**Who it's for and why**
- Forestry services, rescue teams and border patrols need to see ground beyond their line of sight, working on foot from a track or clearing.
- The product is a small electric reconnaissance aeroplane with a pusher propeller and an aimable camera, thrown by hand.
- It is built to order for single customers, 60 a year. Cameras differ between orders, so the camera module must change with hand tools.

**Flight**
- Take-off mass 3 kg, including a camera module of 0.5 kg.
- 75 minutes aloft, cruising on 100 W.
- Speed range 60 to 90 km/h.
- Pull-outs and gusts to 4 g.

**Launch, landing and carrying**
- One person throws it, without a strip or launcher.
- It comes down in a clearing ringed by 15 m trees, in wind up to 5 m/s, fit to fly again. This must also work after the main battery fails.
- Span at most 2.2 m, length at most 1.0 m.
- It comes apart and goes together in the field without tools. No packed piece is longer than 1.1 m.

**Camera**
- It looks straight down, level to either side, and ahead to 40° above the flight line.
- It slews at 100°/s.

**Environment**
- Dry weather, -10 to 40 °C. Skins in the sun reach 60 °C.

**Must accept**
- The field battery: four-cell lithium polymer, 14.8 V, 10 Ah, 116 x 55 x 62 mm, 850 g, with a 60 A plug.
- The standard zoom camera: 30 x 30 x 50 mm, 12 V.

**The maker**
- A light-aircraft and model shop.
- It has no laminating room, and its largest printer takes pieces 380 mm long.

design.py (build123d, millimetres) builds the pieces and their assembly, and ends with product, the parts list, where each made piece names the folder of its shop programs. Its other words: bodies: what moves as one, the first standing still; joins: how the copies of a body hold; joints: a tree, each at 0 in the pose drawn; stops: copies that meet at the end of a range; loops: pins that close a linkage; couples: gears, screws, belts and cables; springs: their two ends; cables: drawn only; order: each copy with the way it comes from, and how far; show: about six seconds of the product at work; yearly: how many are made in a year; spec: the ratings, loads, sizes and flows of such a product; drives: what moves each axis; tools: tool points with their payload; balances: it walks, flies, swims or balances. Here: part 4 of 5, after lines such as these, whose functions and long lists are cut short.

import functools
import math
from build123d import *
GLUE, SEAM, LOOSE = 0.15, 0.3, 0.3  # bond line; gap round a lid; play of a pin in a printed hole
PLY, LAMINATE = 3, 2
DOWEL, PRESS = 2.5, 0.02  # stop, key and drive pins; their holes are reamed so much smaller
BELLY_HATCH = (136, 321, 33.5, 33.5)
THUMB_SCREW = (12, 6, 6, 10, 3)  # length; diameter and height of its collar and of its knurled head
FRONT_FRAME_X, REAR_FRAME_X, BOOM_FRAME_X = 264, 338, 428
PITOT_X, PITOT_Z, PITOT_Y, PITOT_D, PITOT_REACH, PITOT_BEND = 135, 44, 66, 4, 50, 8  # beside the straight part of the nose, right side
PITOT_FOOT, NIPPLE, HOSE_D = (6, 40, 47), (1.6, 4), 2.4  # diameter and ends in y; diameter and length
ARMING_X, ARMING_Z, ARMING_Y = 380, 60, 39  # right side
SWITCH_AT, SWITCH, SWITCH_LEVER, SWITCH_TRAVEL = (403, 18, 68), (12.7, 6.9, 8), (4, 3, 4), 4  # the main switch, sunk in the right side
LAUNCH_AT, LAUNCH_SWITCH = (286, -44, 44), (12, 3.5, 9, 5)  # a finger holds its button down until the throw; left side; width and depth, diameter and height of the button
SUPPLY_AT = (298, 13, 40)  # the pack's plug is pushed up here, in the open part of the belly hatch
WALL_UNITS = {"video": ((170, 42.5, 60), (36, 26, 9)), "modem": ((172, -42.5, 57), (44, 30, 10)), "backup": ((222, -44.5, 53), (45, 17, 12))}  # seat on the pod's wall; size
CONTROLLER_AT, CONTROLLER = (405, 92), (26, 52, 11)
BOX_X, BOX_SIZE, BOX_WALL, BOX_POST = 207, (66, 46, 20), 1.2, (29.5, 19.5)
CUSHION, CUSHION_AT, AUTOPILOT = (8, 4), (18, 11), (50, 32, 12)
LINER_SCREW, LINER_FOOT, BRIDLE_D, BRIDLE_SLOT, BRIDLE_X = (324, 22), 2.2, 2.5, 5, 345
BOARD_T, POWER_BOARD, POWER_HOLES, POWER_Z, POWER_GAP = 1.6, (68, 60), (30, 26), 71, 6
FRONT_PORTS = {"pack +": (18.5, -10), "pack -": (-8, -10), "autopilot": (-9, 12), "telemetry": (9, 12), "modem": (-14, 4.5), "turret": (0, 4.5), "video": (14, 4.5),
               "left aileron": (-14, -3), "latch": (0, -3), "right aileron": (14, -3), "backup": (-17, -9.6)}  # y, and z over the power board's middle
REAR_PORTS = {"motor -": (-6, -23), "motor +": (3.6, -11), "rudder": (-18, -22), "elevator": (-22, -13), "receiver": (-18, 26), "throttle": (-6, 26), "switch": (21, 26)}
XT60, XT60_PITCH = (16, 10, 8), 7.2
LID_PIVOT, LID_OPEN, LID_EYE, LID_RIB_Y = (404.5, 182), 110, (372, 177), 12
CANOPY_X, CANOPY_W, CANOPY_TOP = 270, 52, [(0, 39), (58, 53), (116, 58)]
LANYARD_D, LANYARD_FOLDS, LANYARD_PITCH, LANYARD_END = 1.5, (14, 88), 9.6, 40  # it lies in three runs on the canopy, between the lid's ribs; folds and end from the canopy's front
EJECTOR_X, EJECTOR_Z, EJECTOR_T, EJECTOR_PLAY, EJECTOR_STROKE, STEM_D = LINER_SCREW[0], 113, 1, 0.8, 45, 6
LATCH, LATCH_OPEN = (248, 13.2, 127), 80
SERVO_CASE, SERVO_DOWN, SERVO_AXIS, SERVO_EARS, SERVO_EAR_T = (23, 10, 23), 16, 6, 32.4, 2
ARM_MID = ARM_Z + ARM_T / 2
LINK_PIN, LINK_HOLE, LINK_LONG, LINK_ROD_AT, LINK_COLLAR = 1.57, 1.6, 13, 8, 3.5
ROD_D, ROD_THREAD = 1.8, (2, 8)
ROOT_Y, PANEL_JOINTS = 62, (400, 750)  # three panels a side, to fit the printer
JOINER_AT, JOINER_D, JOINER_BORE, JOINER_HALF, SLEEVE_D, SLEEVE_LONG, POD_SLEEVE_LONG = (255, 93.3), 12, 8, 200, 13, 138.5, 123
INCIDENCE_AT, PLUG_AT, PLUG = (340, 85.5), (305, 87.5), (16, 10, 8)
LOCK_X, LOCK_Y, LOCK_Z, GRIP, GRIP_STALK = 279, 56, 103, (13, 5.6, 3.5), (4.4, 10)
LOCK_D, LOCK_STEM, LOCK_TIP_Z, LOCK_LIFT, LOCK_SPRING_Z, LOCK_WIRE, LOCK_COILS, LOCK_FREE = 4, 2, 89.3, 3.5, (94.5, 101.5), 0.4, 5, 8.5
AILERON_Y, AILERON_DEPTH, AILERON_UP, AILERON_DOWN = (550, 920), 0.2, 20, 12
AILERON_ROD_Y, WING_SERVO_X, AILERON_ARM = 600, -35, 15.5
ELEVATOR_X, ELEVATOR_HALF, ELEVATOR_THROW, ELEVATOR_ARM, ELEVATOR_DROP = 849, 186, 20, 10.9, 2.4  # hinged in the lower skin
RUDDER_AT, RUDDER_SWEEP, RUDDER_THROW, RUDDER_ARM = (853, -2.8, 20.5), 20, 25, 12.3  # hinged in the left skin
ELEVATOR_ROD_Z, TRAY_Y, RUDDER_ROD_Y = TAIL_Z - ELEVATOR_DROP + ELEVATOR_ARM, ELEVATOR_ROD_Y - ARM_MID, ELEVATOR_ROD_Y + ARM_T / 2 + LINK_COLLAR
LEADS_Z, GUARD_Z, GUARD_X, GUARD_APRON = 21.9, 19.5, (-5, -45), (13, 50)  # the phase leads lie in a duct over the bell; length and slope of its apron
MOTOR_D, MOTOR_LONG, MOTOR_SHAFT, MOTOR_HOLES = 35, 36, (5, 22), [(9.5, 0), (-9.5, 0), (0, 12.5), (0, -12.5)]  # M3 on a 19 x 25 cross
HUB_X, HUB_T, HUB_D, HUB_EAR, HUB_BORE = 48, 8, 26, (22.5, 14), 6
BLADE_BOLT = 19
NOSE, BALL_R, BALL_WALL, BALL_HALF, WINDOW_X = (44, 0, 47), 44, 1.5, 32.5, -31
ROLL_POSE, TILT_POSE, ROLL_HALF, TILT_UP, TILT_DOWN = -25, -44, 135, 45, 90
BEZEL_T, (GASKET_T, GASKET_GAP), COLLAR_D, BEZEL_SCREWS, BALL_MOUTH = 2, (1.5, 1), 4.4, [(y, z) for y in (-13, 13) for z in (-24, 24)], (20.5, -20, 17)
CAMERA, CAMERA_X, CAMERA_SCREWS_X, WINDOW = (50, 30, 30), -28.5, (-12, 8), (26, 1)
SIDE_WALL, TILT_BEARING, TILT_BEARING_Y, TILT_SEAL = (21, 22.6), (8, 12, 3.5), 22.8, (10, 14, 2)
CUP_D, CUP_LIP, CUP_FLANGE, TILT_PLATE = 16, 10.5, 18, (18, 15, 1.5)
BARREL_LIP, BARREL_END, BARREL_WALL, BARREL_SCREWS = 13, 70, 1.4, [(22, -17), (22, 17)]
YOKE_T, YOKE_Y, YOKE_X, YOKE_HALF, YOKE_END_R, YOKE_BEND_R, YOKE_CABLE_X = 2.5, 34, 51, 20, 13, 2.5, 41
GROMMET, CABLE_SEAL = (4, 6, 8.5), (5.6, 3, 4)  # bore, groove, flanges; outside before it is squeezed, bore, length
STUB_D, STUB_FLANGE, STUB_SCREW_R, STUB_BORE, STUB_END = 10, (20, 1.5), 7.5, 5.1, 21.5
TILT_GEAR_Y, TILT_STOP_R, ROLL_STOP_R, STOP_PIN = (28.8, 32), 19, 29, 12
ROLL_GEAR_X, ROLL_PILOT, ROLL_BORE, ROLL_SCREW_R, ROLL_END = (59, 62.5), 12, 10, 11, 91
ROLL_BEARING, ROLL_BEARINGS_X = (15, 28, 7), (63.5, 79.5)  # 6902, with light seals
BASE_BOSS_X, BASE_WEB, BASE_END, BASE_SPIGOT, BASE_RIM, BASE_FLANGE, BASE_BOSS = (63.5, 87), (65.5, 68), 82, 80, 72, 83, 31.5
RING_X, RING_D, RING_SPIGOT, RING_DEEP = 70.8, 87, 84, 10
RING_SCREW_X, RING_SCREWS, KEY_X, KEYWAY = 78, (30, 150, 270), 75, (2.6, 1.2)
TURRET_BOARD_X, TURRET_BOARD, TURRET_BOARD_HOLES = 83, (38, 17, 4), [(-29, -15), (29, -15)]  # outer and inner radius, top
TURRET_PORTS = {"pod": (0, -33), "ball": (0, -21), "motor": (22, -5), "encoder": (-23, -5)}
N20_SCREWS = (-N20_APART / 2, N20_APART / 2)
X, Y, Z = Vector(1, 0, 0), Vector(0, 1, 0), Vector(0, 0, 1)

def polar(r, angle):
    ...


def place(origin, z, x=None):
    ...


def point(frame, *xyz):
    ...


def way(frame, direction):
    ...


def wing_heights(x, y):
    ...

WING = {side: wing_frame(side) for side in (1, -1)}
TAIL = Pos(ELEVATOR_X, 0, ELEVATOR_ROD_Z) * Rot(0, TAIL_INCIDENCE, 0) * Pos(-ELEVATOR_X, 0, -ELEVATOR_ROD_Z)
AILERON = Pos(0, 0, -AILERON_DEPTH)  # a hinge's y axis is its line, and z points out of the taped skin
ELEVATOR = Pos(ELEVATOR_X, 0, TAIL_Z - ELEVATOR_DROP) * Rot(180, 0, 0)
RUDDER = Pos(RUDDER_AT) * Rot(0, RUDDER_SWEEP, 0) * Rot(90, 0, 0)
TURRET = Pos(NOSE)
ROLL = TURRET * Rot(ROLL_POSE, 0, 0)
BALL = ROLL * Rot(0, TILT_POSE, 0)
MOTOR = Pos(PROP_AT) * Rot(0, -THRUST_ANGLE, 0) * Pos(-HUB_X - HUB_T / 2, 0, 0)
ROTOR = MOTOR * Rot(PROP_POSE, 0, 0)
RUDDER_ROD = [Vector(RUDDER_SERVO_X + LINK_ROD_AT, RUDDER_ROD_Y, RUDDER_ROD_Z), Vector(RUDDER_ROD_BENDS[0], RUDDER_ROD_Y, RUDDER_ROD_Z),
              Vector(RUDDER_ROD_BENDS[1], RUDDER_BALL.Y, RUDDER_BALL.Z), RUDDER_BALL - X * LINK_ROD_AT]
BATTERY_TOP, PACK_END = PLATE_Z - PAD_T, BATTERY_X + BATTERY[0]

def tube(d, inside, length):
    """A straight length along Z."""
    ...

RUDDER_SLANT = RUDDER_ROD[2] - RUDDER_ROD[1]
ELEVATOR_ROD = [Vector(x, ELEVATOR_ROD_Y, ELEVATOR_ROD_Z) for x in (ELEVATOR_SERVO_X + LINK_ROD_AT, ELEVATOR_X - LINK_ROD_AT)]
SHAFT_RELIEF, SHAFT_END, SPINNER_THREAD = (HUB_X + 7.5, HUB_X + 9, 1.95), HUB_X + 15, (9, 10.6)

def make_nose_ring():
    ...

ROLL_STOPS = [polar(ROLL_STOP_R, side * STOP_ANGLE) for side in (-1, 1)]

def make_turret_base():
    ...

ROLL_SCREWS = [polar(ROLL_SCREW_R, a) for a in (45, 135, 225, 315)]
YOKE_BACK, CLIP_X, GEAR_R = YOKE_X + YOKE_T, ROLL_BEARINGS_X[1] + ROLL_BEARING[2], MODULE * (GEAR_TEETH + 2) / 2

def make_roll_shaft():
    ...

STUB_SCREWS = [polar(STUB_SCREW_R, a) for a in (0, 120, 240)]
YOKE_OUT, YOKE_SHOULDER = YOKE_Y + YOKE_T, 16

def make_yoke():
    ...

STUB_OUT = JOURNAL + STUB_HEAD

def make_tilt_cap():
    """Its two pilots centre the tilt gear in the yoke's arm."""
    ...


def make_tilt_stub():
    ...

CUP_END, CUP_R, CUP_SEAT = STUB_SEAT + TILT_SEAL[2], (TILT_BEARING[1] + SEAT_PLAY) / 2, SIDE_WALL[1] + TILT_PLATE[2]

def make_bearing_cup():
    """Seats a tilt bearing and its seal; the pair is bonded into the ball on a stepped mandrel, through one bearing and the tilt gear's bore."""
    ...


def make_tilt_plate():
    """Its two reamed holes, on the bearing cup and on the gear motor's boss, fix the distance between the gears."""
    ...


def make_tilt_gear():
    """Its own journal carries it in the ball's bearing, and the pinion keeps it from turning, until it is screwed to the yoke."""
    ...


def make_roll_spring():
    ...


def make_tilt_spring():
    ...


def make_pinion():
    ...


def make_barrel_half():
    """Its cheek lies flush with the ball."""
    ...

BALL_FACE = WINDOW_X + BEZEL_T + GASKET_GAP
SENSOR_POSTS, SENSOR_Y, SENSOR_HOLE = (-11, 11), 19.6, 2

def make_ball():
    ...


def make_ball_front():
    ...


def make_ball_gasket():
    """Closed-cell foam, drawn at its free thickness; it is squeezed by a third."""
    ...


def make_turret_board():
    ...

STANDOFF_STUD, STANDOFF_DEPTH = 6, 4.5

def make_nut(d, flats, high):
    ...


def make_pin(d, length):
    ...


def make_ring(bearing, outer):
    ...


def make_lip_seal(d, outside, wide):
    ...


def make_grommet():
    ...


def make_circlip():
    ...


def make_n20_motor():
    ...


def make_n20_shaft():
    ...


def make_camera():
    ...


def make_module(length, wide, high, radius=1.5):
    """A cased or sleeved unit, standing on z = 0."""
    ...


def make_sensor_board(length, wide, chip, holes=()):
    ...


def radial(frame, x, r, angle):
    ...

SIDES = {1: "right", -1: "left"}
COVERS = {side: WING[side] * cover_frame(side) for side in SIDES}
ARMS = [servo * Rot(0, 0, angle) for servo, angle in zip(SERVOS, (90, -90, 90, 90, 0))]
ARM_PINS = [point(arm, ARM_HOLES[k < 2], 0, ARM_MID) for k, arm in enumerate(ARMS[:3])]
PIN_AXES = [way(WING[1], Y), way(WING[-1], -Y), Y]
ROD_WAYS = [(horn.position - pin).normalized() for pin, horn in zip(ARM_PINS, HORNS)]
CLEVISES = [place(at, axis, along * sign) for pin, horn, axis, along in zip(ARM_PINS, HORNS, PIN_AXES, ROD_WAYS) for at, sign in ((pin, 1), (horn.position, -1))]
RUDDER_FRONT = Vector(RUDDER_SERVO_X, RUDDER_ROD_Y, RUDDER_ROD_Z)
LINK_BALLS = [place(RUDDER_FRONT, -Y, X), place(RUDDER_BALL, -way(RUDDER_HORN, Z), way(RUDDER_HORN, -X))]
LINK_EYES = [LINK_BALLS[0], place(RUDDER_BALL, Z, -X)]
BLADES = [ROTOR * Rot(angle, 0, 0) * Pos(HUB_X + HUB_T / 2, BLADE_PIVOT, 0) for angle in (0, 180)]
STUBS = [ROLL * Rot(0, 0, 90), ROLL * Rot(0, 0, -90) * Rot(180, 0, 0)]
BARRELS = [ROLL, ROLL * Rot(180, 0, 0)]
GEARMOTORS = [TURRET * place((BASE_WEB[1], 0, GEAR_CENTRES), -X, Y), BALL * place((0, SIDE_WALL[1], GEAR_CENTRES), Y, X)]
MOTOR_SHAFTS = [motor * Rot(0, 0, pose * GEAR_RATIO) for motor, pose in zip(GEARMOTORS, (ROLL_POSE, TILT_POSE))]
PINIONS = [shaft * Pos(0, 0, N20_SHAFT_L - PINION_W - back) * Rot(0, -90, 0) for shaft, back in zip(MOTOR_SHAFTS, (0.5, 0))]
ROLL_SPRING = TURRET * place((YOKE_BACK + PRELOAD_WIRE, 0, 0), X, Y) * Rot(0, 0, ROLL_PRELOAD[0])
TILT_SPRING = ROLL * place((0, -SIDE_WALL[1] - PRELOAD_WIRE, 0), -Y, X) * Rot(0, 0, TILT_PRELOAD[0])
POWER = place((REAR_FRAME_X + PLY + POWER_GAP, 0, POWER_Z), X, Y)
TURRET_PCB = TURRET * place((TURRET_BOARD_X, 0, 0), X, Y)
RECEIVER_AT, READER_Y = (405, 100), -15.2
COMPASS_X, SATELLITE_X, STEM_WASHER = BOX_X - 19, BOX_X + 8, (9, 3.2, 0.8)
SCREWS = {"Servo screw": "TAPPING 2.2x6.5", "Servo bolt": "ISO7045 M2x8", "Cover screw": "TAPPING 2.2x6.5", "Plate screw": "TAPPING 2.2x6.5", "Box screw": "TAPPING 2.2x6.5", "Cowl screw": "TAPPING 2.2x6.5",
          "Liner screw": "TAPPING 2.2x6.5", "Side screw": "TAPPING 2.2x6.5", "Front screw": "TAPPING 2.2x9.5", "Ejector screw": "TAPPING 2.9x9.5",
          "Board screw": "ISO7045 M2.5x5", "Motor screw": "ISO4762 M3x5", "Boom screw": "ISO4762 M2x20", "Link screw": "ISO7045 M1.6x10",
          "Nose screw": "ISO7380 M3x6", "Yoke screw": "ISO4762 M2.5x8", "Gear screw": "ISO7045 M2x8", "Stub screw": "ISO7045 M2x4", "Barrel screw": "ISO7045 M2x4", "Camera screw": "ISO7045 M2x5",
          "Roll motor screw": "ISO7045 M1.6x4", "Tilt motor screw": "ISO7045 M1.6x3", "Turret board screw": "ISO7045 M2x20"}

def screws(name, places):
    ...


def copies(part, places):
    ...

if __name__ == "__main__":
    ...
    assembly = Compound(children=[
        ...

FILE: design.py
        *copies(make_nut(1.6, 3.2, 1.3), [at * place((0, 0, -LINK_COLLAR), -Z) for at in LINK_BALLS]),  # Link nut
        *copies(make_nut(2, 4, 1.6), [at * place((LINK_LONG, 0, 0), X, Y) for at in (CLEVISES[1], CLEVISES[3], CLEVISES[4], LINK_EYES[1])]),  # Lock nut

        TURRET * make_nose_ring(),  # Nose ring-1
        *screws("Nose screw", [radial(TURRET, RING_SCREW_X, RING_SPIGOT / 2, angle) for angle in RING_SCREWS]),  # Nose screw
        TURRET * make_turret_base(),  # Turret base-1
        TURRET * Pos(KEY_X, 0, BASE_RIM / 2) * make_pin(DOWEL, 5),  # Key pin-1
        *copies(make_pin(DOWEL, STOP_PIN), [*(TURRET * place((BASE_WEB[1], y, z), -X) for y, z in ROLL_STOPS), ROLL * place((TILT_STOP_R, -YOKE_OUT, 0), Y)]),  # Stop pin
        ROLL * place((YOKE_X, ROLL_STOP_R, 0), X) * make_pin(DOWEL, STOP_PIN),  # Yoke pin-1
        *copies(make_ring(ROLL_BEARING, True), [TURRET * place((x, 0, 0), X) for x in ROLL_BEARINGS_X]),  # Roll bearing outer
        *copies(make_ring(ROLL_BEARING, False), [TURRET * place((x, 0, 0), X) for x in ROLL_BEARINGS_X]),  # Roll bearing inner
        ROLL_SPRING * make_roll_spring(),  # Roll spring-1
        ROLL * make_roll_shaft(),  # Roll shaft-1
        ROLL * place((CLIP_X, 0, 0), X) * make_circlip(),  # Circlip-1
        ROLL * place((CLIP_X + 1.6, 0, 0), X) * tube(26, ROLL_BEARING[0] + 0.05, 2.5),  # Roll encoder ring-1
        TURRET * place((BASE_BOSS_X[1], READER_Y, 0), X, Y) * make_module(3, 8, 4, 0.5),  # Roll encoder reader-1
        *copies(make_n20_motor(), GEARMOTORS),  # Gearmotor
        *copies(make_n20_shaft(), MOTOR_SHAFTS),  # Gearmotor shaft
        *copies(make_pinion(), PINIONS),  # Pinion
        *screws("Roll motor screw", [GEARMOTORS[0] * Pos(x, 0, BASE_WEB[1] - BASE_WEB[0]) for x in N20_SCREWS]),  # Roll motor screw
        *screws("Tilt motor screw", [GEARMOTORS[1] * Pos(x, 0, TILT_PLATE[2]) for x in N20_SCREWS]),  # Tilt motor screw
        TURRET_PCB * make_turret_board(),  # Turret board-1
        *copies(tube(4, 2.2, TURRET_BOARD_X - BASE_WEB[1]), [TURRET * place((BASE_WEB[1], y, z), X) for y, z in TURRET_BOARD_HOLES]),  # Turret spacer
        *screws("Turret board screw", [TURRET_PCB * Pos(y, z, BOARD_T) for y, z in TURRET_BOARD_HOLES]),  # Turret board screw
        ROLL * make_yoke(),  # Yoke-1
        *screws("Yoke screw", [ROLL * place((YOKE_X, y, z), -X) for y, z in ROLL_SCREWS]),  # Yoke screw
        ROLL * place((YOKE_CABLE_X, -YOKE_OUT, 0), Y) * make_grommet(),  # Grommet-1
        ROLL * place((ROLL_END, 0, 0), -X) * tube(ROLL_BORE, ROLL_BORE - 2, 40),  # Cable bush-1
        STUBS[1] * make_tilt_stub(),  # Tilt stub-1
        STUBS[0] * make_tilt_cap(),  # Tilt cap-1
        BALL * place((0, CUP_SEAT, 0), -Y, X) * make_tilt_plate(),  # Tilt plate-1
        TILT_SPRING * make_tilt_spring(),  # Tilt spring-1
        STUBS[0] * make_tilt_gear(),  # Tilt gear-1
        *screws("Gear screw", [STUBS[0] * place((STUB_OUT[-1][0], y, z), X) for y, z in STUB_SCREWS]),  # Gear screw
        *screws("Stub screw", [STUBS[1] * place((STUB_OUT[-1][0], y, z), X) for y, z in STUB_SCREWS]),  # Stub screw
        STUBS[0] * place((STUB_END, 0, 0), X) * tube(5, 0, 2),  # Tilt encoder magnet-1
        BALL * place((0, SENSOR_Y - BOARD_T, 0), Y, X) * make_sensor_board(26, 12, 4, SENSOR_POSTS),  # Tilt encoder board-1
        STUBS[1] * place((YOKE_OUT + 1, 0, 0), -X) * tube(*CABLE_SEAL),  # Cable seal-1
        *copies(make_bearing_cup(), STUBS),  # Bearing cup
        *copies(make_ring(TILT_BEARING, True), [at * place((TILT_BEARING_Y, 0, 0), X) for at in STUBS]),  # Tilt bearing outer
        *copies(make_ring(TILT_BEARING, False), [at * place((TILT_BEARING_Y, 0, 0), X) for at in STUBS]),  # Tilt bearing inner
        *copies(make_lip_seal(*TILT_SEAL), [at * place((CUP_END, 0, 0), -X) for at in STUBS]),  # Tilt seal
        *copies(make_barrel_half(), BARRELS),  # Barrel half
        *screws("Barrel screw", [at * place((x, YOKE_OUT + 1.5, z), Y) for at in BARRELS for x, z in BARREL_SCREWS]),  # Barrel screw
        BALL * make_ball(),  # Ball-1
        BALL * make_ball_front(),  # Ball front-1
        BALL * place((BALL_FACE - (GASKET_GAP + GASKET_T) / 2, 0, 0), X, Y) * make_ball_gasket(),  # Ball gasket-1
        *screws("Front screw", [BALL * place((WINDOW_X, y, z), -X) for y, z in BEZEL_SCREWS]),  # Front screw
        BALL * place((WINDOW_X, 0, 0), X) * tube(WINDOW[0], 0, WINDOW[1]),  # Window-1
        BALL * Pos(CAMERA_X, 0, 0) * make_camera(),  # Camera-1
        *screws("Camera screw", [BALL * place((x, 0, -CAMERA[2] / 2 - 2.5), -Z) for x in CAMERA_SCREWS_X]),  # Camera screw
        BALL * place((CAMERA_X + CAMERA[0], 0, 0), X, Y) * make_sensor_board(24, 24, 5),  # Gyro board-1
    ])


# ---------------------------------------------------------------- Product

def several(name, *numbers):
    return [f"{name}-{n}" for n in numbers]


def each(name, count, first=1):
    return several(name, *range(first, first + count))


def put(names, come, travel, **more):
    return {"put": [names] if isinstance(names, str) else names, "from": list(Vector(come)), "travel": travel, **more}


def put_by(names, *moves):
    return {"put": [names] if isinstance(names, str) else names, "path": [list(Vector(m)) for m in moves]}


def group(name, first, *steps):
    return {"group": name, "steps": [{"put": [first]}, *steps]}


def made(folder, material, finish, **more):
    return {"folder": folder, "material": material, "finish": finish, **more}


def bought(name, material, finish, grams, **more):
    return {"bought": name, "material": material, "finish": finish, "grams": grams, **more}


def thread(d, pitch, a, b, male=False):
    return {"male": male, "d": d, "pitch": pitch, "from": list(a), "to": list(b)}


def hinge(name, on, moves, at, axis, span=None, **more):
    return {"name": name, "type": "hinge", "on": on, "moves": moves, "at": list(at), "axis": list(axis), **({"range": list(span)} if span else {}), **more}


def slide(name, moves, at, axis, travel, **more):
    return {"name": name, "type": "slide", "on": "airframe", "moves": moves, "at": list(at), "axis": list(axis), "range": [0, travel], **more}


def lead(d, colours, *corners):
    """Cores of diameter d, laid in a round bundle along corners on the airframe or [body, corner] pairs, and bent to three diameters at each."""
    corners = [(c[0], Vector(c[1])) if isinstance(c, list) else ("airframe", Vector(c)) for c in corners]
    legs = [(b - a).normalized() for (_, a), (_, b) in zip(corners, corners[1:])]
    colours, cores = colours.split(), []
    inner = max(len(colours) - 8, 0)
    rings = [(count, 0 if count == 1 else 1.45 * d if inner and count == 8 else d / 2 / math.sin(math.pi / count)) for count in (inner, len(colours) - inner) if count]
    ring = rings[-1][1]
    for spot, colour in zip([polar(r, 360 * (k + 0.5 * bool(inner) * (count == 8)) / count) for count, r in rings for k in range(count)], colours):
        aside = way(place((0, 0, 0), legs[0]), (*spot, 0))
        through = [[corners[0][0], corners[0][1] + aside, legs[0]]]
        for (body, at), come, go in zip(corners[1:], legs, legs[1:]):
            mitre, reach = (come + go).normalized(), max((3.05 * d + ring) * math.tan(math.radians(come.get_angle(go)) / 2), 0.5)
            through.append([body, at + aside - come * reach, come])
            aside -= mitre * 2 * aside.dot(mitre)
            through.append([body, at + aside + go * reach, go])
        through.append([corners[-1][0], corners[-1][1] + aside, legs[-1]])
        cores.append({"d": d, "finish": f"{colour} rubber", "through": [[body, list(at), list(along)] for body, at, along in through]})
    return cores


def on(body, frame, *corners):
    return [[body, point(frame, *corner)] for corner in corners]


def port(name, rise, across=0):
    """Where a lead leaves the power board, and its first corner."""
    y, z = FRONT_PORTS.get(name) or REAR_PORTS[name]
    return [point(POWER, y + across, z, h) for h in ((0, -rise) if name in FRONT_PORTS else (BOARD_T, BOARD_T + rise))]


def on_canopy(u, y, rise=LANYARD_D):
    """A corner over the packed canopy, u behind its front."""
    (u0, v0), (u1, v1) = CANOPY_TOP[:2] if u <= CANOPY_TOP[1][0] else CANOPY_TOP[1:]
    return ["ejector", (CANOPY_X + u, y, EJECTOR_Z + v0 + (v1 - v0) * (u - u0) / (u1 - u0) + rise)]


def lanyard():
    """From the lid's eye forward, aft and forward again to the canopy's crown."""
    (x, z), (front, rear), ridge, y = LID_EYE, LANYARD_FOLDS, CANOPY_TOP[1][0], LANYARD_PITCH
    runs = [(rear, y), (ridge, y), (front, y), (front, 0), (ridge, 0), (rear, 0), (rear, -y), (ridge, -y)]
    return [*on("hatch", Pos(), (x, 0, z), (x, y, z)), *(on_canopy(*corner) for corner in runs), on_canopy(LANYARD_END, -y, 0)]


def turret_port(name, rise):
    return [point(TURRET_PCB, *TURRET_PORTS[name], BOARD_T + h) for h in (0, rise)]


LACQUER, NYLON, BLACK = "#d4d3d0 paint", "white plastic", "black plastic"
SKINS = ["Pod right", "Pod left", "Motor cowl", "Top hatch", "Battery hatch", "Side cover", "Fin", "Rudder", "Elevator", "Barrel half", "Ball", "Ball front",
         *(f"{name} {side}" for side in SIDES.values() for name in ("Root panel", "Middle panel", "Tip panel", "Aileron", "Servo cover", "Tailplane"))]
SERVO_NAME = "digital servo 23 x 10 x 23, metal gears 250:1, ball bearing, 0.35 N m at 6 V, 0.15 s, with aluminium arm"
MOTOR_NAME = "brushless outrunner motor 3536, 800 KV, 450 W, 40 A, shaft 5"
GEARMOTOR_NAME = "micro metal gear motor N20, 12 V, 100 rpm, 0.11 N m and 0.2 A at stall"
LINK_NAME, WING_PLUG_NAME = "ball link M2, ball 4, bore 1.7", "blind-mate connector, 3 poles, 5 A"
SUPPLY_NAME, SWITCH_NAME = "XT60 connector, 60 A, plug and socket", "slide switch SPDT, 12.7 x 6.9, 4 mm travel, lever 4"
ROD_THREADS = lambda rod: [thread(2, 0.4, rod[0], rod[0] + X * ROD_THREAD[1], True), thread(2, 0.4, rod[-1], rod[-1] - X * ROD_THREAD[1], True)]
LINK_THREAD = [thread(2, 0.4, (LINK_LONG, 0, 0), (6.5, 0, 0))]


def folder(name):
    return name.lower().replace(" ", "_")


pieces = {
    **{name: made(folder(name), "PA12", LACQUER) for name in SKINS},
    **{name: made(folder(name), "PA12", NYLON) for name in ("Bay liner", "Ejector", "Autopilot box", "Box lid", "Rod guide")},
    **{name: made(folder(name), "PA12", BLACK) for name in ("Hatch catch", "Lock grip")},
    **{name: made(folder(name), "plywood", "plywood") for name in ("Front frame", "Rear frame", "Boom frame", "Servo tray", "Latch shelf", "Battery stop")},
    "Root rib": made("root_rib", "plywood", LACQUER),
    **{name: made(folder(name), "phenolic laminate", "#8a6a3c plastic") for name in ("Equipment plate", "Motor bulkhead", "Horn")},
    **{name: made(folder(name), "foam", "black foam") for name in ("Battery pad", "Battery bed")},
    "Ball gasket": made("ball_gasket", "foam", "grey foam"),
    "Boom": made("boom", "aluminium 7075-T6", LACQUER),
    "Boom socket": made("boom_socket", "aluminium 6061-T6", LACQUER),
    "Spinner": made("spinner", "aluminium 6061-T6", LACQUER, threads=[thread(5, 0.8, (0, 0, 0), (SPINNER_THREAD[0], 0, 0))]),
    "Propeller shaft": made("propeller_shaft", "aluminium 7075-T6", "aluminium", threads=[thread(5, 0.8, (SHAFT_RELIEF[1], 0, 0), (SHAFT_END, 0, 0), True)]),
    **{name: made(folder(name), "aluminium 6061-T6", "aluminium") for name in ("Wing sleeve", "Pod sleeve", "Bearing cup", "Turret base", "Propeller hub")},
    "Nose ring": made("nose_ring", "aluminium 6061-T6", "black anodised"),
    **{name: made(folder(name), "aluminium 5052-H32", "aluminium") for name in ("Yoke", "Tilt plate")},
    "Roll shaft": made("roll_shaft", "aluminium 7075-T6", "aluminium"),  # stainless would put the camera module over its 0.5 kg
    **{name: made(folder(name), "stainless steel 303", "stainless steel") for name in ("Tilt stub", "Tilt cap", "Tilt gear", "Lock pin")},
    "Pinion": made("pinion", "brass C360", "brass"),
    **{name: made(folder(name), "stainless spring steel 301", "stainless steel") for name in ("Ejector spring", "Lock spring")},
    **{name: made(folder(name), "stainless spring steel 301", "stainless steel", flexible=True) for name in ("Roll spring", "Tilt spring")},
    "Elevator rod": made("elevator_rod", "stainless spring steel 301", "stainless steel", threads=ROD_THREADS(ELEVATOR_ROD)),
    "Rudder rod": made("rudder_rod", "stainless spring steel 301", "stainless steel", threads=ROD_THREADS(RUDDER_ROD)),
    **{name: made(folder(name), "FR4", "green plastic") for name in ("Power board", "Turret board")},

    **{name: {"bought": size} for name, size in SCREWS.items()},
    "Nose screw": {"bought": SCREWS["Nose screw"], "finish": "stainless steel"},
    **{name: {"bought": size} for name, size in {
        "Set screw": "ISO4026 M3x4", "Boom nut": "ISO4032 M2", "Servo nut": "ISO10511 M2", "Board nut": "ISO10511 M2.5", "Blade nut": "ISO10511 M3", "Lock nut": "ISO4032 M2", "Link nut": "ISO4032 M1.6",
        "Insert": "INSERT M3x4", "Aileron rod": "ROD M2x20", "Drive pin": "ISO2338 2.5x8", "Panel dowel": "ISO2338 3x12", "Seam dowel": "ISO2338 3x12", "Incidence pin": "ISO2338 4x30",
        "Key pin": "ISO2338 2.5x5", "Stop pin": "ISO2338 2.5x12", "Yoke pin": "ISO2338 2.5x12", "Roll bearing outer": "BEARING 6902", "Roll bearing inner": "BEARING 6902"}.items()},
    "Ejector washer": bought("large or penny washer ISO7093 M3, 9 x 0.8, zinc steel", "steel", "zinc steel", 0.35),
    "Hatch screw": bought("knurled thumb screw M3 x 12, head 10 x 3 on a collar 6 x 6, aluminium", "aluminium", "red anodised", 1.3, threads=[thread(3, 0.5, (0, 0, 0), (0, 0, -THUMB_SCREW[0]), True)]),
    "Launch switch": bought("tactile push-button switch 12 x 12, button 9", "pa6 and steel", "red plastic", 1),
    "Blade bolt": bought("folding propeller bolt M3 x 19, plain shank 3 x 14, 12.9", "steel", "blackened steel", 1.3, threads=[thread(3, 0.5, (0, 0, -HUB_EAR[1]), (0, 0, -BLADE_BOLT), True)]),
    "Tilt bearing outer": bought("ball bearing MR128, 8 x 12 x 3.5", "steel", "steel", 0.7),
    "Tilt bearing inner": bought("ball bearing MR128, 8 x 12 x 3.5", "steel", "steel", 0.4),
    "Tilt seal": bought("low-friction lip seal 10 x 14 x 2, nbr", "rubber NBR", "black rubber", 0.3),
    "Circlip": bought("shaft circlip DIN 471 15 x 1, groove 14.3 x 1.1", "spring steel", "blackened spring steel", 0.7, flexible=True),
    "Grommet": bought("cable grommet, bore 4, for a 6 mm hole in 2.5 mm sheet", "rubber", "black rubber", 0.15),
    "Cable seal": bought("silicone cable seal 5.6 x 3, 4 long", "silicone", "blue rubber", 0.1),
    "Cable bush": bought("nylon sleeve bush 10 x 8, 40 long", "nylon", NYLON, 1.3),
    "Incidence bush": bought("polymer plain bush 4 x 5.5 x 10", "pa6", "#d9cf8a plastic", 0.15),
    "Hinge tape": bought("woven aramid hinge tape 10 x 0.3, 368 long", "fabric", LACQUER, 0.9, flexible=True),
    "Rudder tape": bought("woven aramid hinge tape 10 x 0.3, 76 long", "fabric", LACQUER, 0.2, flexible=True),
    "Spar": bought("carbon fibre tube 12 x 10, 830 long", "carbon fibre", BLACK, 44),
    "Joiner": bought("roll-wrapped carbon fibre tube 12 h11 x 8, 400 long", "carbon fibre", BLACK, 38),
    "Tail key": bought("pultruded carbon fibre rod 2, 44 long", "carbon fibre", BLACK, 0.2),
    "Tail spar": bought("pultruded carbon fibre tube 4 x 3, 300 long", "carbon fibre", BLACK, 2.6),
    "Blade": bought("folding pusher propeller blade 10 x 6, root 8, pin 3, 14,000 rpm", "pa6, carbon-filled", "#5f5470 plastic", 7.5),
    "Motor stator": bought(MOTOR_NAME, "copper on silicon steel", "copper", 62, threads=[thread(3, 0.5, (0, y, z), (-4, y, z)) for y, z in MOTOR_HOLES]),
    "Motor rotor": bought(MOTOR_NAME, "aluminium and steel", "grey anodised", 48),
    "Servo": bought(SERVO_NAME, "pa6, glass-filled", BLACK, 12),
    "Servo arm": bought(SERVO_NAME, "aluminium", "red anodised", 1),
    "Gearmotor": bought(GEARMOTOR_NAME, "steel", "zinc steel", 8.5, threads=[thread(1.6, 0.35, (x, 0, 0), (x, 0, -1.5)) for x in N20_SCREWS]),
    "Gearmotor shaft": bought(GEARMOTOR_NAME, "steel", "steel", 1.5),
    "Clevis": bought("miniature spring steel clevis M2, pin 1.57", "spring steel", "nickel", 0.6, flexible=True, threads=LINK_THREAD),
    "Link eye": bought(LINK_NAME, "pa6", BLACK, 0.2, threads=LINK_THREAD),
    "Link ball": bought(LINK_NAME, "brass", "brass", 0.3),
    "Camera": bought("10x zoom block camera 30 x 30 x 50, 12 V 3 W", "aluminium and glass", BLACK, 78, threads=[thread(2, 0.4, (x - CAMERA_X, 0, -CAMERA[2] / 2), (x - CAMERA_X, 0, 4 - CAMERA[2] / 2)) for x in CAMERA_SCREWS_X]),
    "Window": bought("coated optical window 26 x 1", "glass", "clear", 1.3),
    "Gyro board": bought("three-axis gyro module 24 x 24, 5 V", "FR4", "blue plastic", 3),
    "Tilt encoder board": bought("absolute magnetic encoder, on axis, 12 bit, 5 V", "FR4", "blue plastic", 1),
    "Tilt encoder magnet": bought("absolute magnetic encoder, on axis, 12 bit, 5 V", "neodymium", "nickel", 0.3),
    "Roll encoder reader": bought("absolute magnetic ring encoder, bore 15, 12 bit, 5 V", "epoxy", BLACK, 0.5),
    "Roll encoder ring": bought("absolute magnetic ring encoder, bore 15, 12 bit, 5 V", "ferrite", BLACK, 2),
    "Battery": bought("lithium polymer pack 4S, 14.8 V 10 Ah, 60 A, with protection and thermistor", "lithium polymer", "#2b4f9e plastic", 850),
    "Backup battery": bought("lithium polymer pack 2S, 7.4 V 300 mAh, 9 A, with protection and thermistor", "lithium polymer", "aluminium", 17),
    "Battery strap": bought("hook-and-loop strap 16 x 320", "fabric", "black fabric", 3.2),
    "Parachute": bought("parachute 1.4 m, ripstop nylon, with swivel, folded", "fabric", "orange fabric", 160),
    "Autopilot": bought("autopilot with gyros, accelerometers, altimeter and airspeed sensor, 5 V 2 W", "aluminium", "red anodised", 28),
    "Cushion": bought("silicone gel mount 8 x 4, self-adhesive", "silicone", "blue rubber", 0.2),
    "Satellite receiver": bought("satellite receiver with patch antenna 38 x 34, 5 V", "ceramic", BLACK, 18),
    "Compass": bought("three-axis compass module 43 x 13, 5 V", "FR4", "blue plastic", 2),
    "Speed controller": bought("brushless speed controller 40 A, 4S, with brake", "aluminium", "red plastic", 36),
    "Modem": bought("radio modem 2.4 GHz, 5 V 3 W", "aluminium", "aluminium", 20),
    "Video transmitter": bought("video transmitter 5.8 GHz, 12 V 4 W", "aluminium", "black anodised", 16),
    "Manual receiver": bought("radio control receiver 2.4 GHz, 5 V", "ABS", BLACK, 4),
    "Antenna": bought("self-adhesive strip antenna 44 x 10", "FR4", BLACK, 1),
    "Arming socket": bought("XT60 connector, 60 A, socket and bridged arming plug", "pa6", "yellow plastic", 3.5),
    "Arming plug": bought("XT60 connector, 60 A, socket and bridged arming plug", "pa6", "red plastic", 3.5),
    "Supply plug": bought(SUPPLY_NAME, "pa6", "yellow plastic", 3.5),
    "Pack socket": bought(SUPPLY_NAME, "pa6", "yellow plastic", 3.5),
    "Main switch": bought(SWITCH_NAME, "pa6 and steel", "zinc steel", 1.5),
    "Switch lever": bought(SWITCH_NAME, "pa6", BLACK, 0.1),
    "Air probe": bought("pitot-static probe 4 x 50, angled, with two nipples", "aluminium", "aluminium", 2.5),
    "Wing socket": bought(WING_PLUG_NAME, "pa6", "green plastic", 1.5),
    "Wing plug": bought(WING_PLUG_NAME, "pa6", "green plastic", 1.5),
    "Board standoff": bought("male-female hexagon standoff M2.5 x 6 + 6, 5 across flats, brass", "brass", "brass", 1,
                             threads=[thread(2.5, 0.45, (0, 0, -0.7), (0, 0, -STANDOFF_STUD), True), thread(2.5, 0.45, (0, 0, POWER_GAP), (0, 0, POWER_GAP - STANDOFF_DEPTH))]),
    "Turret spacer": bought("round spacer M2 x 15, bore 2.2, outside 4, aluminium", "aluminium", "aluminium", 0.4),
}

bodies = {
    "airframe": [],
    "propeller": ["Motor rotor-1", "Propeller shaft-1", *each("Set screw", 2), "Drive pin-1", "Propeller hub-1", *each("Blade bolt", 2), *each("Blade nut", 2), "Spinner-1"],
    "first blade": ["Blade-1"],
    "second blade": ["Blade-2"],
    "yoke": ["Roll shaft-1", *each("Roll bearing inner", 2), "Circlip-1", "Roll encoder ring-1", "Yoke-1", "Grommet-1", "Cable bush-1", *each("Yoke screw", 4), "Yoke pin-1", "Stop pin-3", "Tilt stub-1", "Tilt cap-1",
             "Tilt gear-1", *each("Gear screw", 3), *each("Stub screw", 3), "Tilt encoder magnet-1", "Cable seal-1", *each("Tilt bearing inner", 2), *each("Barrel half", 2), *each("Barrel screw", 4)],
    "ball": ["Ball-1", "Ball front-1", "Ball gasket-1", *each("Front screw", 4), "Window-1", "Camera-1", *each("Camera screw", 2), "Gyro board-1", "Tilt plate-1", "Gearmotor-2", *each("Tilt motor screw", 2),
             "Tilt encoder board-1", *each("Bearing cup", 2), *each("Tilt bearing outer", 2), *each("Tilt seal", 2)],
    "roll pinion": ["Gearmotor shaft-1", "Pinion-1"],
    "tilt pinion": ["Gearmotor shaft-2", "Pinion-2"],
    **{key: value for n, side in enumerate(SIDES.values(), 1) for key, value in {
        f"{side} aileron": [f"Aileron {side}-1", f"Horn-{n}"],
        f"{side} aileron arm": [f"Servo arm-{n}"],
        f"{side} aileron rod": [f"Aileron rod-{n}", f"Lock nut-{n}", *each("Clevis", 2, 2 * n - 1)],
        f"{side} lock": [f"Lock pin-{n}", f"Lock grip-{n}"]}.items()},
    "elevator": ["Elevator-1", "Horn-3"],
    "elevator arm": ["Servo arm-3"],
    "elevator rod": ["Elevator rod-1", "Lock nut-3", *each("Clevis", 2, 5)],
    "rudder": ["Rudder-1", "Horn-4", "Link ball-2", "Link screw-2", "Link nut-2"],
    "rudder arm": ["Servo arm-4", "Link ball-1", "Link screw-1", "Link nut-1"],
    "rudder rod": ["Rudder rod-1", "Lock nut-4", *each("Link eye", 2)],
    "latch": ["Servo arm-5"],
    "hatch": ["Top hatch-1", "Hatch catch-1"],
    "ejector": ["Ejector-1", "Ejector washer-1", "Ejector screw-1", "Parachute-1"],
    "switch": ["Switch lever-1"],
}


def joined(kind, pairs):
    return [[a, b, kind] for a, others in pairs.items() for b in others]


FRAMES = ["Battery stop-1", "Front frame-1", "Rear frame-1", "Boom frame-1", "Motor bulkhead-1", "Pod sleeve-1", "Boom socket-1", "Nose ring-1", "Seam dowel-1"]
joins = [
    *joined("glue", {  # units that sit on hook-and-loop or bonding tape, and peel off
        "Pod right-1": ["Video transmitter-1"], "Pod left-1": ["Modem-1", "Backup battery-1"], "Front frame-1": each("Antenna", 2),
        "Servo tray-1": ["Speed controller-1", "Manual receiver-1", "Antenna-3"], "Box lid-1": ["Satellite receiver-1", "Compass-1"], "Camera-1": ["Gyro board-1"],
        "Autopilot box-1": each("Cushion", 4), "Autopilot-1": each("Cushion", 4)}),
    *joined("glue", {  # medium thread locker, which a tool undoes; the turret's screws and the boom's get it too
        "Motor stator-1": each("Motor screw", 4), "Propeller shaft-1": each("Set screw", 2), "Elevator rod-1": ["Clevis-6"], "Rudder rod-1": ["Link eye-1"],
        **{f"Aileron rod-{n}": [f"Clevis-{2 * n - 1}"] for n in (1, 2)}, **{f"Link screw-{n}": [f"Link nut-{n}"] for n in (1, 2)}}),
    *joined("glue", {
        "Pod right-1": ["Pod left-1", *FRAMES, "Arming socket-1", "Supply plug-1", "Main switch-1", "Air probe-1", "Wing socket-1", "Incidence bush-1"],
        "Pod left-1": [*FRAMES, "Wing socket-2", "Incidence bush-2", "Launch switch-1"],
        "Latch shelf-1": ["Front frame-1"],
        "Servo tray-1": ["Rear frame-1", "Boom frame-1", *each("Servo nut", 4)],
        "Boom frame-1": ["Boom socket-1"],
        "Top hatch-1": ["Hatch catch-1"],
        "Equipment plate-1": ["Battery pad-1"],
        "Battery hatch-1": ["Battery bed-1"],
        "Boom-1": ["Rod guide-1", "Fin-1"],
        "Fin-1": ["Tailplane right-1", "Tailplane left-1", "Tail spar-1", "Tail key-1", "Rudder tape-1"],
        **{f"Tailplane {side}-1": ["Tail spar-1", "Tail key-1", "Hinge tape-3"] for side in SIDES.values()},
        "Elevator-1": ["Horn-3", "Hinge tape-3"],
        "Rudder-1": ["Horn-4", "Rudder tape-1"],
        "Turret base-1": ["Roll encoder reader-1", *each("Roll bearing outer", 2)],
        **{f"Bearing cup-{n}": [f"Tilt bearing outer-{n}"] for n in (1, 2)},
        "Roll shaft-1": ["Roll encoder ring-1"],
        "Tilt gear-1": ["Tilt encoder magnet-1"],
        "Ball-1": ["Tilt encoder board-1", "Tilt plate-1", *each("Bearing cup", 2)],
        "Ball front-1": ["Window-1"],
        **{f"Pinion-{n}": [f"Gearmotor shaft-{n}"] for n in (1, 2)},
        **{key: value for n, side in enumerate(SIDES.values(), 1) for key, value in {
            f"Root panel {side}-1": [f"Root rib-{n}", f"Spar-{n}", f"Wing sleeve-{n}", f"Incidence pin-{n}", f"Wing plug-{n}", f"Panel dowel-{2 * n - 1}", f"Middle panel {side}-1"],
            f"Middle panel {side}-1": [f"Panel dowel-{2 * n}", f"Tip panel {side}-1", f"Hinge tape-{n}"],
            f"Tip panel {side}-1": [f"Hinge tape-{n}"],
            f"Aileron {side}-1": [f"Horn-{n}", f"Hinge tape-{n}"],
            f"Lock grip-{n}": [f"Lock pin-{n}"]}.items()}}),
    *joined("press", {
        "Battery hatch-1": ["Insert-1"],  # knurled, and melted in
        "Propeller shaft-1": ["Drive pin-1"],
        "Turret base-1": ["Key pin-1", *each("Stop pin", 2)],
        "Yoke-1": ["Yoke pin-1", "Stop pin-3"],
        # The inner rings, whose bores are up to 0.008 under the journals' size, are pressed on lightly and held by shoulders and the circlip; the lip seals are drawn at their fitted size and the cable seal at its free size
        "Roll shaft-1": [*each("Roll bearing inner", 2), "Cable bush-1"], "Tilt gear-1": ["Tilt bearing inner-1"], "Tilt stub-1": ["Tilt bearing inner-2", "Cable seal-1"],
        **{f"Bearing cup-{n}": [f"Tilt seal-{n}"] for n in (1, 2)}}),
    *joined("tie", {"Battery-1": each("Battery strap", 2), "Equipment plate-1": each("Battery strap", 2)}),  # the straps close by hook and loop
    ["Circlip-1", "Roll shaft-1", "snap"],
    ["Parachute-1", "Ejector-1", "rests"],
]

SHAFT_WAY, UNLATCHED = way(MOTOR, X), {"parachute latch": LATCH_OPEN}
joints = [
    hinge("propeller", "airframe", "propeller", MOTOR.position, SHAFT_WAY),
    *(hinge(f"{name} fold", "propeller", name, at.position, way(at, -Z), (0, 90), holds_by="load") for name, at in zip(("first blade", "second blade"), BLADES)),
    hinge("turret roll", "airframe", "yoke", NOSE, X, (-ROLL_HALF - ROLL_POSE, ROLL_HALF - ROLL_POSE)),
    hinge("turret tilt", "yoke", "ball", NOSE, way(ROLL, Y), (-TILT_DOWN - TILT_POSE, TILT_UP - TILT_POSE)),
    hinge("roll pinion", "airframe", "roll pinion", GEARMOTORS[0].position, X),
    hinge("tilt pinion", "ball", "tilt pinion", GEARMOTORS[1].position, way(ROLL, Y)),
    *(hinge(f"{name} aileron", "airframe", f"{name} aileron", point(WING[side] * AILERON, 0, side * AILERON_ROD_Y, 0), way(WING[side], Y), (-AILERON_UP, AILERON_DOWN), flexes=f"Hinge tape-{n}")
      for n, (side, name) in enumerate(SIDES.items(), 1)),
    hinge("elevator", "airframe", "elevator", (TAIL * ELEVATOR).position, Y, (-ELEVATOR_THROW, ELEVATOR_THROW), flexes="Hinge tape-3"),
    hinge("rudder", "airframe", "rudder", point(RUDDER, 0, 40, 0), way(RUDDER, Y), (-RUDDER_THROW, RUDDER_THROW), flexes="Rudder tape-1"),
    *(hinge(f"{name} servo", "airframe", f"{name} arm", point(arm, 0, 0, ARM_MID), way(arm, Z)) for name, arm in zip(("right aileron", "left aileron", "elevator", "rudder"), ARMS)),
    *(hinge(f"{name} rod", f"{name} arm", f"{name} rod", pin, axis) for name, pin, axis in zip(("right aileron", "left aileron", "elevator"), ARM_PINS, PIN_AXES)),
    {"name": "rudder rod", "type": "ball", "on": "rudder arm", "moves": "rudder rod", "at": list(RUDDER_FRONT), "axis": [1, 0, 0]},
    hinge("parachute latch", "airframe", "latch", LATCH, Z, (0, LATCH_OPEN)),
    # The lid rolls round its bar until the hook lets go, and then flies off on its lanyard; the canopy leaves the ejector at the end of the stroke
    hinge("parachute hatch", "airframe", "hatch", (LID_PIVOT[0], 0, LID_PIVOT[1]), Y, (0, LID_OPEN), after=UNLATCHED, holds_by=["Servo arm-5", "Hatch catch-1"]),
    slide("ejector", "ejector", (EJECTOR_X, 0, EJECTOR_Z), Z, EJECTOR_STROKE, after={**UNLATCHED, "parachute hatch": LID_OPEN}, holds_by=["Top hatch-1", "Parachute-1"]),
    *(slide(f"{name} wing lock", f"{name} lock", (LOCK_X, side * LOCK_Y, LOCK_Z), Z, LOCK_LIFT) for side, name in SIDES.items()),
    slide("main switch", "switch", SWITCH_AT, Z, SWITCH_TRAVEL, holds_by=["Main switch-1", "Switch lever-1"]),
]


def wing_steps(n, side):
    name, out, down = SIDES[side], way(WING[side], side * Y), way(COVERS[side], -Z)
    return [
        group(f"{name} aileron", f"Aileron {name}-1", put(f"Horn-{n}", way(WING[side], -Z), 20)),
        group(f"{name} servo", f"Servo cover {name}-1", put([f"Servo-{n}", f"Servo arm-{n}"], -down, 40), put(each("Servo screw", 2, 2 * n - 1), out, 25)),
        group(f"{name} rod", f"Aileron rod-{n}", put(f"Clevis-{2 * n - 1}", -ROD_WAYS[n - 1], 15), put(f"Lock nut-{n}", ROD_WAYS[n - 1], 10), put(f"Clevis-{2 * n}", ROD_WAYS[n - 1], 15)),
        group(f"{name} wing", f"Root panel {name}-1", put(f"Root rib-{n}", -side * Y, 25), put([f"Wing sleeve-{n}", f"Incidence pin-{n}", f"Wing plug-{n}"], -side * Y, 160),
              put([f"Spar-{n}", f"Panel dowel-{2 * n - 1}"], out, 350), put(f"Middle panel {name}-1", out, 520), put(f"Panel dowel-{2 * n}", out, 20), put(f"Tip panel {name}-1", out, 170),
              put(f"@{name} aileron", way(WING[side], X), 60), put(f"Hinge tape-{n}", way(WING[side], Z), 10), put(f"@{name} servo", down, 30), put(each("Cover screw", 4, 4 * n - 3), down, 15),
              put(f"@{name} rod", down, 20)),
        group(f"{name} plunger", f"Lock pin-{n}", put(f"Lock spring-{n}", Z, 25)), put(f"@{name} plunger", -Z, 45), put(f"Lock grip-{n}", Z, 15),
        put(f"@{name} wing", side * Y, 160, aside={f"Lock {part}-{n}": list(Z * LOCK_LIFT) for part in ("pin", "grip")})]


TILT_WAY, FRONT_WAY = way(ROLL, Y), way(BALL, -X)
order = [
    group("frames", "Servo tray-1",
          put(each("Servo nut", 4), -Y, 10), put("Servo-3", Y, 35),
          group("rudder arm", "Servo arm-4", put(["Link ball-1", "Link eye-1"], Y, 10), put("Link screw-1", -Y, 15), put("Link nut-1", Y, 10)),
          put("Servo-4", Y, 35), put("@rudder arm", Y, 10), put(each("Servo bolt", 4), Y, 20), put("Servo arm-3", Y, 10),
          put("Speed controller-1", Y, 20), put(["Manual receiver-1", "Antenna-3"], -Y, 20),
          group("power", "Power board-1", put(each("Board standoff", 4), -X, 10), put(each("Board screw", 4), X, 15)),
          group("rear frame", "Rear frame-1", put("@power", X, 15), put(each("Board nut", 4), -X, 10)),
          put("@rear frame", -X, 30), put("Boom frame-1", X, 15)),
    group("latch", "Latch shelf-1", put("Servo-5", Z, 25), put(each("Servo bolt", 2, 5), Z, 20), put(each("Servo nut", 2, 5), -Z, 20)),
    group("front frame", "Front frame-1", put("@latch", -X, 10), put(each("Antenna", 2), -X, 10)),
    group("motor", "Motor bulkhead-1", put(["Motor stator-1", "Motor rotor-1"], -SHAFT_WAY, 30), put(each("Motor screw", 4), SHAFT_WAY, 12)),
    {"put": ["Pod right-1"]},
    put(["Wing socket-1", "Incidence bush-1", "Arming socket-1", "Air probe-1"], Y, 35), put("Supply plug-1", -Z, 55), put(["Main switch-1", "Switch lever-1"], -Y, 45),
    put("Video transmitter-1", -Y, 50), put(["Battery stop-1", "@front frame", "@frames", "@motor", "Seam dowel-1"], -Y, 70), put("Pod sleeve-1", -Y, 130),
    put("Boom socket-1", X, 90),
    group("fin", "Fin-1", put_by("Rudder rod-1", RUDDER_SLANT * -0.88, X * -70)),
    group("boom", "Boom-1", put("Rod guide-1", -X, 315), put("@fin", X, 430), put(["Tail spar-1", "Tail key-1"], Y, 180), put("Tailplane right-1", Y, 150), put("Tailplane left-1", -Y, 150),
          group("elevator", "Elevator-1", put("Horn-3", Z, 20), put("Clevis-6", -X, 10), put("Elevator rod-1", -X, 10)), put("@elevator", X, 470), put("Hinge tape-3", -Z, 10),
          put("Lock nut-4", X, 40), put(["Link eye-2", "Link ball-2"], X, 40),
          group("rudder", "Rudder-1", put("Horn-4", Y, 20)), put("@rudder", way(RUDDER, X), 12), put("Rudder tape-1", -Y, 10),
          put("Link screw-2", way(RUDDER, Y), 15), put("Link nut-2", way(RUDDER, -Y), 3)),
    put("@boom", X, 150), put("Boom screw-1", Y, 35), put("Boom nut-1", -Y, 15),
    put_by("Lock nut-3", X * -8, Z * -5, Y * -70), put_by("Clevis-5", X * -6, Z * -5, Y * -70),
    group("left half", "Pod left-1", put(["Wing socket-2", "Incidence bush-2"], -Y, 20), put(["Modem-1", "Backup battery-1", "Launch switch-1"], Y, 50)), put("@left half", -Y, 80), put("Nose ring-1", -X, 20),
    put("Side cover-1", Y, 20), put(each("Side screw", 2), Y, 15),
    group("shaft", "Propeller shaft-1", put("Drive pin-1", SHAFT_WAY, 20)), put("@shaft", SHAFT_WAY, 25), put(each("Set screw", 2), way(ROTOR, Z), 25),

    put_by("Motor cowl-1", X * 6, SHAFT_WAY * 65), put("Cowl screw-1", Y, 15),
    group("blades", "Propeller hub-1", *(step for n, at in enumerate(BLADES, 1) for step in (put(f"Blade-{n}", way(at, Y), 20), put(f"Blade bolt-{n}", way(at, Z), 22), put(f"Blade nut-{n}", way(at, -Z), 8)))),
    put("@blades", SHAFT_WAY, 25), put("Spinner-1", SHAFT_WAY, 15),
    group("liner", "Bay liner-1", put("Ejector spring-1", Z, 100), put("Ejector-1", Z, 135), put("Ejector washer-1", -Z, 10), put("Ejector screw-1", -Z, 15)),
    put("@liner", Z, 145), put(each("Liner screw", 2), Z, 85), put("Parachute-1", Z, 90), group("lid", "Top hatch-1", put("Hatch catch-1", -Z, 30)),
    {**put("@lid", Z, 40), "turn": {"at": [LID_PIVOT[0], 0, LID_PIVOT[1]], "axis": list(Y), "angle": LID_OPEN}},
    put_by("Servo arm-5", (0, 0, 3.5), (-15, 0, 0), (0, 0, -160)),
    group("equipment", "Equipment plate-1", put("Battery pad-1", -Z, 10), put("Autopilot box-1", Z, 10), put(each("Box screw", 2), -Z, 12), put(each("Cushion", 4), Z, 25),
          put("Autopilot-1", Z, 25), put("Box lid-1", Z, 10), put(each("Box screw", 4, 3), Z, 12), put(["Satellite receiver-1", "Compass-1"], Z, 10)),
    put("@equipment", -Z, 115), put(each("Plate screw", 4), -Z, 90), put("Battery-1", -Z, 80), {"put": each("Battery strap", 2), "in_place": "tied"}, put("Pack socket-1", -Z, 45),
    group("belly", "Battery hatch-1", put("Insert-1", Y, 15), put("Battery bed-1", Z, 10)),
    {**put_by("@belly", (4.5, 0, -0.4), (0, 0, -45)), "turn": {"at": [BELLY_HATCH[0], 0, 3], "axis": list(Y), "angle": 3}}, put("Hatch screw-1", Y, 20),
    put("Joiner-1", Y, 280), *wing_steps(1, 1), *wing_steps(2, -1),
    group("camera", "Ball front-1", put("Window-1", FRONT_WAY, 10), put("Ball gasket-1", -FRONT_WAY, 50), put("Camera-1", -FRONT_WAY, 50), put(each("Camera screw", 2), way(BALL, -Z), 15), put("Gyro board-1", -FRONT_WAY, 10)),
    *(group(f"cup {n}", f"Bearing cup-{n}", put([f"Tilt bearing outer-{n}", f"Tilt bearing inner-{n}"], out, 10), put(f"Tilt seal-{n}", out, 6), *more)
      for n, out, more in ((1, TILT_WAY, [put("Tilt gear-1", TILT_WAY, 15)]), (2, -TILT_WAY, []))),  # the gear is pressed in on the bench, where a sleeve through the cup's lip backs the inner ring
    group("ball", "Ball-1", put_by("Tilt plate-1", way(BALL, Z) * -4, TILT_WAY * 20), put("@cup 1", TILT_WAY, 15), put("@cup 2", -TILT_WAY, 15), put("Tilt encoder magnet-1", TILT_WAY, 18),
          put_by(["Gearmotor-2", "Gearmotor shaft-2"], TILT_WAY * -13, way(BALL, Z) * -11, FRONT_WAY * 50), put(each("Tilt motor screw", 2), TILT_WAY, 15), put("Pinion-2", TILT_WAY, 12),
          put("Tilt spring-1", -TILT_WAY, 12, turn={"at": list(NOSE), "axis": list(TILT_WAY), "angle": 15})),
    # Both roll bearings are pressed on by their inner rings, with the shaft's front on the anvil; the outer rings slide into the base.
    group("roll shaft", "Roll shaft-1", put(["Roll bearing outer-1", "Roll bearing inner-1"], X, 32)),
    group("turret", "Turret base-1", put("Key pin-1", Z, 10), put(each("Stop pin", 2), -X, 15),
          put(["Gearmotor-1", "Gearmotor shaft-1"], X, 30), put(each("Roll motor screw", 2), -X, 10), put("Pinion-1", -X, 10),
          put("@roll shaft", -X, 40), put(["Roll bearing outer-2", "Roll bearing inner-2"], X, 20), put(["Circlip-1", "Cable bush-1"], X, 45),
          put("Roll encoder ring-1", X, 10), put("Roll encoder reader-1", X, 10), put(each("Turret spacer", 2), X, 20), put("Turret board-1", X, 20), put(each("Turret board screw", 2), X, 25),
          put("Roll spring-1", -X, 12), group("yoke", "Yoke-1", put("Yoke pin-1", X, 15), put("Grommet-1", -TILT_WAY, 8)), put("@yoke", -X, 15), put(each("Yoke screw", 4), -X, 15),
          put_by("@ball", TILT_WAY * -0.5, X * -70), put("Tilt cap-1", TILT_WAY, 12), put(each("Gear screw", 3), TILT_WAY, 12),
          put(["Tilt stub-1", "Stop pin-3"], -TILT_WAY, 22), put(each("Stub screw", 3), -TILT_WAY, 10), put("Cable seal-1", -TILT_WAY, 8),  # the ball is still empty: a horn anvil through its mouth backs the stub's bearing
          put_by("Tilt encoder board-1", TILT_WAY * -3.5, FRONT_WAY * 50), put("@camera", FRONT_WAY, 65), put(each("Front screw", 4), FRONT_WAY, 12),
          put("Barrel half-1", TILT_WAY, 50), put("Barrel half-2", -TILT_WAY, 50), put(each("Barrel screw", 2), TILT_WAY, 12), put(each("Barrel screw", 2, 3), -TILT_WAY, 12)),
    put("@turret", -X, 35), *(put(f"Nose screw-{n}", (0, *polar(1, angle)), 12) for n, angle in enumerate(RING_SCREWS, 1)),
    put("Arming plug-1", Y, 15),
]

# Rails: the 14.8 V pack (60 A) plugs in at the belly hatch, and all that it gives passes the power board's shunt. Behind a 5 A fuse the board makes 5 V (3 A: avionics, modem, latch servo),
# 6 V (5 A: the four control servos alone, 3.2 A at stall) and 12 V (2 A: video transmitter, and the turret behind its own 1.5 A fuse). The main switch shuts all three converters down.
# If the pack fails, the 7.4 V battery keeps the 5 V and 6 V rails up through its own fuse and a diode, and the autopilot opens the parachute. It stays plugged in: the board charges it at 0.1 A, and the autopilot reads its voltage.
# Propeller motor, 30 A: pack, shunt and 40 A blade fuse on the power board, arming plug, speed controller, three phases. Pulling the arming plug cuts it; the controller brakes it, and it has no encoder.
# Five servos, 0.8 A each at stall: their rail and the autopilot's pulses, each from its own header; the wings' leads mate at the root.
# Roll and tilt motors, 0.2 A each at 12 V: the two bridges on the turret board, which reads both encoders and the gyro. Camera, gyro, tilt encoder and tilt motor share ten wires through the hollow shafts;
# their crimped contacts are threaded through before the housings go on, the seal is potted round them, and the loop in the ball takes up the tilt.
# Satellite receiver, compass, launch switch and both air hoses go straight to the autopilot; modem, manual receiver, throttle, pack current and both voltages reach it through the power board's two looms.
AUTOPILOT_X = (BOX_X - AUTOPILOT[0] / 2, BOX_X + AUTOPILOT[0] / 2)
ARMING_POLES = [Vector(ARMING_X + side * XT60_PITCH / 2, ARMING_Y - XT60[1], ARMING_Z) for side in (-1, 1)]
SUPPLY_POLES = {colour: Vector(SUPPLY_AT) + Y * side * XT60_PITCH / 2 for colour, side in (("red", 1), ("black", -1))}
WING_LEAD = [(-33, y, round(wing_heights(-33, end)[0], 1)) for y, end in ((110, 390), (440, 390), (520, 545), (556, 740), (AILERON_ROD_Y - ARM_MID - SERVO_DOWN, 740))]
GYRO_X, BOARD_BACK, POWER_Y = CAMERA_X + CAMERA[0] + BOARD_T, POWER.position.X + BOARD_T, REAR_PORTS["motor -"][0]
CONTROLLER_X, CONTROLLER_FOOT, CONTROLLER_TOP = (CONTROLLER_AT[0] - CONTROLLER[0] / 2, CONTROLLER_AT[0] + CONTROLLER[0] / 2), CONTROLLER_AT[1] - CONTROLLER[1] / 2, CONTROLLER_AT[1] + CONTROLLER[1] / 2
UNIT_ENDS = {name: at[0] + size[0] / 2 for name, (at, size) in WALL_UNITS.items()}
BRIDLE_LOOP = [(JOINER_AT[0] + u * (SLEEVE_D + BRIDLE_D) / 2, 0, JOINER_AT[1] + v * (SLEEVE_D + BRIDLE_D + SEAM) / 2) for u, v in ((0.5, 1), (-1, 1), (-1, -1), (1, -1), (1, 0.4))]
PAIR, SERVO_LEAD, DATA = "red black", "red brown orange", "red black white"
BALL_LOOM = "red black white yellow green blue orange brown purple grey"
leads = [
    *(lead(3.4, colour, (PACK_END, pole.Y, 58), (276, pole.Y, 58), (276, pole.Y, 19), (pole.X, pole.Y, 19), pole - Z * XT60[1]) for colour, pole in SUPPLY_POLES.items()),
    lead(3.4, "red", SUPPLY_POLES["red"] + Z * XT60[1], SUPPLY_POLES["red"] + Z * 21, *port("pack +", 20)[::-1]),
    lead(3.4, "black", SUPPLY_POLES["black"] + Z * XT60[1], SUPPLY_POLES["black"] + Z * 21, *port("pack -", 30)[::-1]),
    lead(3.4, "red", *port("motor +", ARMING_POLES[0].X - BOARD_BACK), ARMING_POLES[0]),
    lead(3.4, "red", ARMING_POLES[1], ARMING_POLES[1] - Y * 10, (398, 6, 50), (411, POWER_Y, 50), (411, POWER_Y, CONTROLLER_FOOT)),
    lead(3.4, "black", *port("motor -", 399 - BOARD_BACK), (399, POWER_Y, CONTROLLER_FOOT)),
    *(lead(3.4, colour, (CONTROLLER_AT[0] + 7 * k, POWER_Y, CONTROLLER_TOP), (CONTROLLER_AT[0] + 7 * k, POWER_Y, 124), (CONTROLLER_AT[0] + 7 * k, 3.6 * k, 140), point(MOTOR, GUARD_X[1] - 1, 3.6 * k, LEADS_Z), point(MOTOR, -4, 3.6 * k, LEADS_Z))
      for k, colour in ((-1, "red"), (0, "yellow"), (1, "blue"))),
    lead(0.9, "white black", *port("throttle", CONTROLLER_X[0] - BOARD_BACK)),
    lead(0.9, PAIR, *port("switch", 20), (385, 10, 84), (SWITCH_AT[0], 8, SWITCH_AT[2] + 2.3), (SWITCH_AT[0], SWITCH_AT[1] - 3.2, SWITCH_AT[2] + 2.3)),
    *(lead(1.4, DATA, *port(name, 97), (243, side * 9, 89), (AUTOPILOT_X[1], side * 9, 89)) for name, side in (("autopilot", -1), ("telemetry", 1))),
    *(lead(1, SERVO_LEAD, *port(f"{name} aileron", 18), (314, side * 21, 82), (PLUG_AT[0], side * 30, PLUG_AT[1]), (PLUG_AT[0], side * (ROOT_Y - PLUG[1]), PLUG_AT[1])) for side, name in SIDES.items()),
    *(lead(1, SERVO_LEAD, *((PLUG_AT[0], side * (ROOT_Y + y), PLUG_AT[1]) for y in (PLUG[1], 20)), *(point(WING[side], x, side * y, z) for x, y, z in WING_LEAD)) for side in SIDES),
    lead(1, SERVO_LEAD, *port("latch", 13), (328, 7, 70), (312, 16, 76), (294, 24, 97), (284, 36, 110), (LATCH[0], 37, 112), (LATCH[0], LATCH[1] + SERVO_CASE[0] - SERVO_AXIS, 113)),
    lead(1, SERVO_LEAD, *port("rudder", 12), (BOARD_BACK + 12, REAR_PORTS["rudder"][0], 28.5)),
    lead(1, SERVO_LEAD, *(at - Z for at in port("elevator", 44)), (BOARD_BACK + 44, REAR_PORTS["elevator"][0], 30)),
    lead(1.2, PAIR, *port("backup", 13), (330, -38, 56), (320, -39, 33.5), (257, -39, 33.5), (253, -38.5, 53), (UNIT_ENDS["backup"], -38.5, 53)),
    lead(1, DATA, *port("modem", 15), (329, -33, 70), (312, -35, 33), (180, -35, 33), (180, -37.5, 42)),
    lead(1, "red black yellow", *port("video", 13), (331, 36, 68), (320, 39, 33.5), (200, 39, 33.5), (200, 38, 54), (UNIT_ENDS["video"], 38, 54)),
    lead(0.8, DATA, *port("receiver", RECEIVER_AT[0] - 8 - BOARD_BACK)),
    *(lead(1.2, "black", (UNIT_ENDS[name], side * 38.5, 68), (FRONT_FRAME_X - 1, side * 38.5, 68)) for name, side in (("video", 1), ("modem", -1))),  # the antennas' coaxial leads
    lead(1.2, "black", (RECEIVER_AT[0], -19.8, 87), (RECEIVER_AT[0], -19.8, 76), (382, -19.8, 76), (382, TRAY_Y - PLY - 1, 76)),
    lead(0.8, DATA, (SATELLITE_X + 17, 0, 105), (244, 0, 105), (244, 0, 93), (AUTOPILOT_X[1], 0, 93)),  # satellite receiver
    lead(0.8, DATA, (COMPASS_X - 6.5, -6, 102), (170, -6, 102), (170, -6, 92), (AUTOPILOT_X[0], -6, 92)),  # compass
    lead(0.9, PAIR, (LAUNCH_AT[0], LAUNCH_AT[1] + LAUNCH_SWITCH[1], LAUNCH_AT[2]), (LAUNCH_AT[0], -34, LAUNCH_AT[2]), (LAUNCH_AT[0], -14, 83), (250, -14, 83), (243, -11, 94), (AUTOPILOT_X[1], -11, 94)),  # launch switch
    *(lead(HOSE_D, colour, (x, PITOT_FOOT[1] - NIPPLE[1], PITOT_Z), (x, 27, PITOT_Z), (x, 24 + aside, 78), (150, 10 + aside, 90), (AUTOPILOT_X[0], 10 + aside, 90))  # total and static pressure, ahead of the pack's frame
      for colour, aside in (("white", -HOSE_D / 2), ("blue", HOSE_D / 2)) for x in [PITOT_X + aside]),
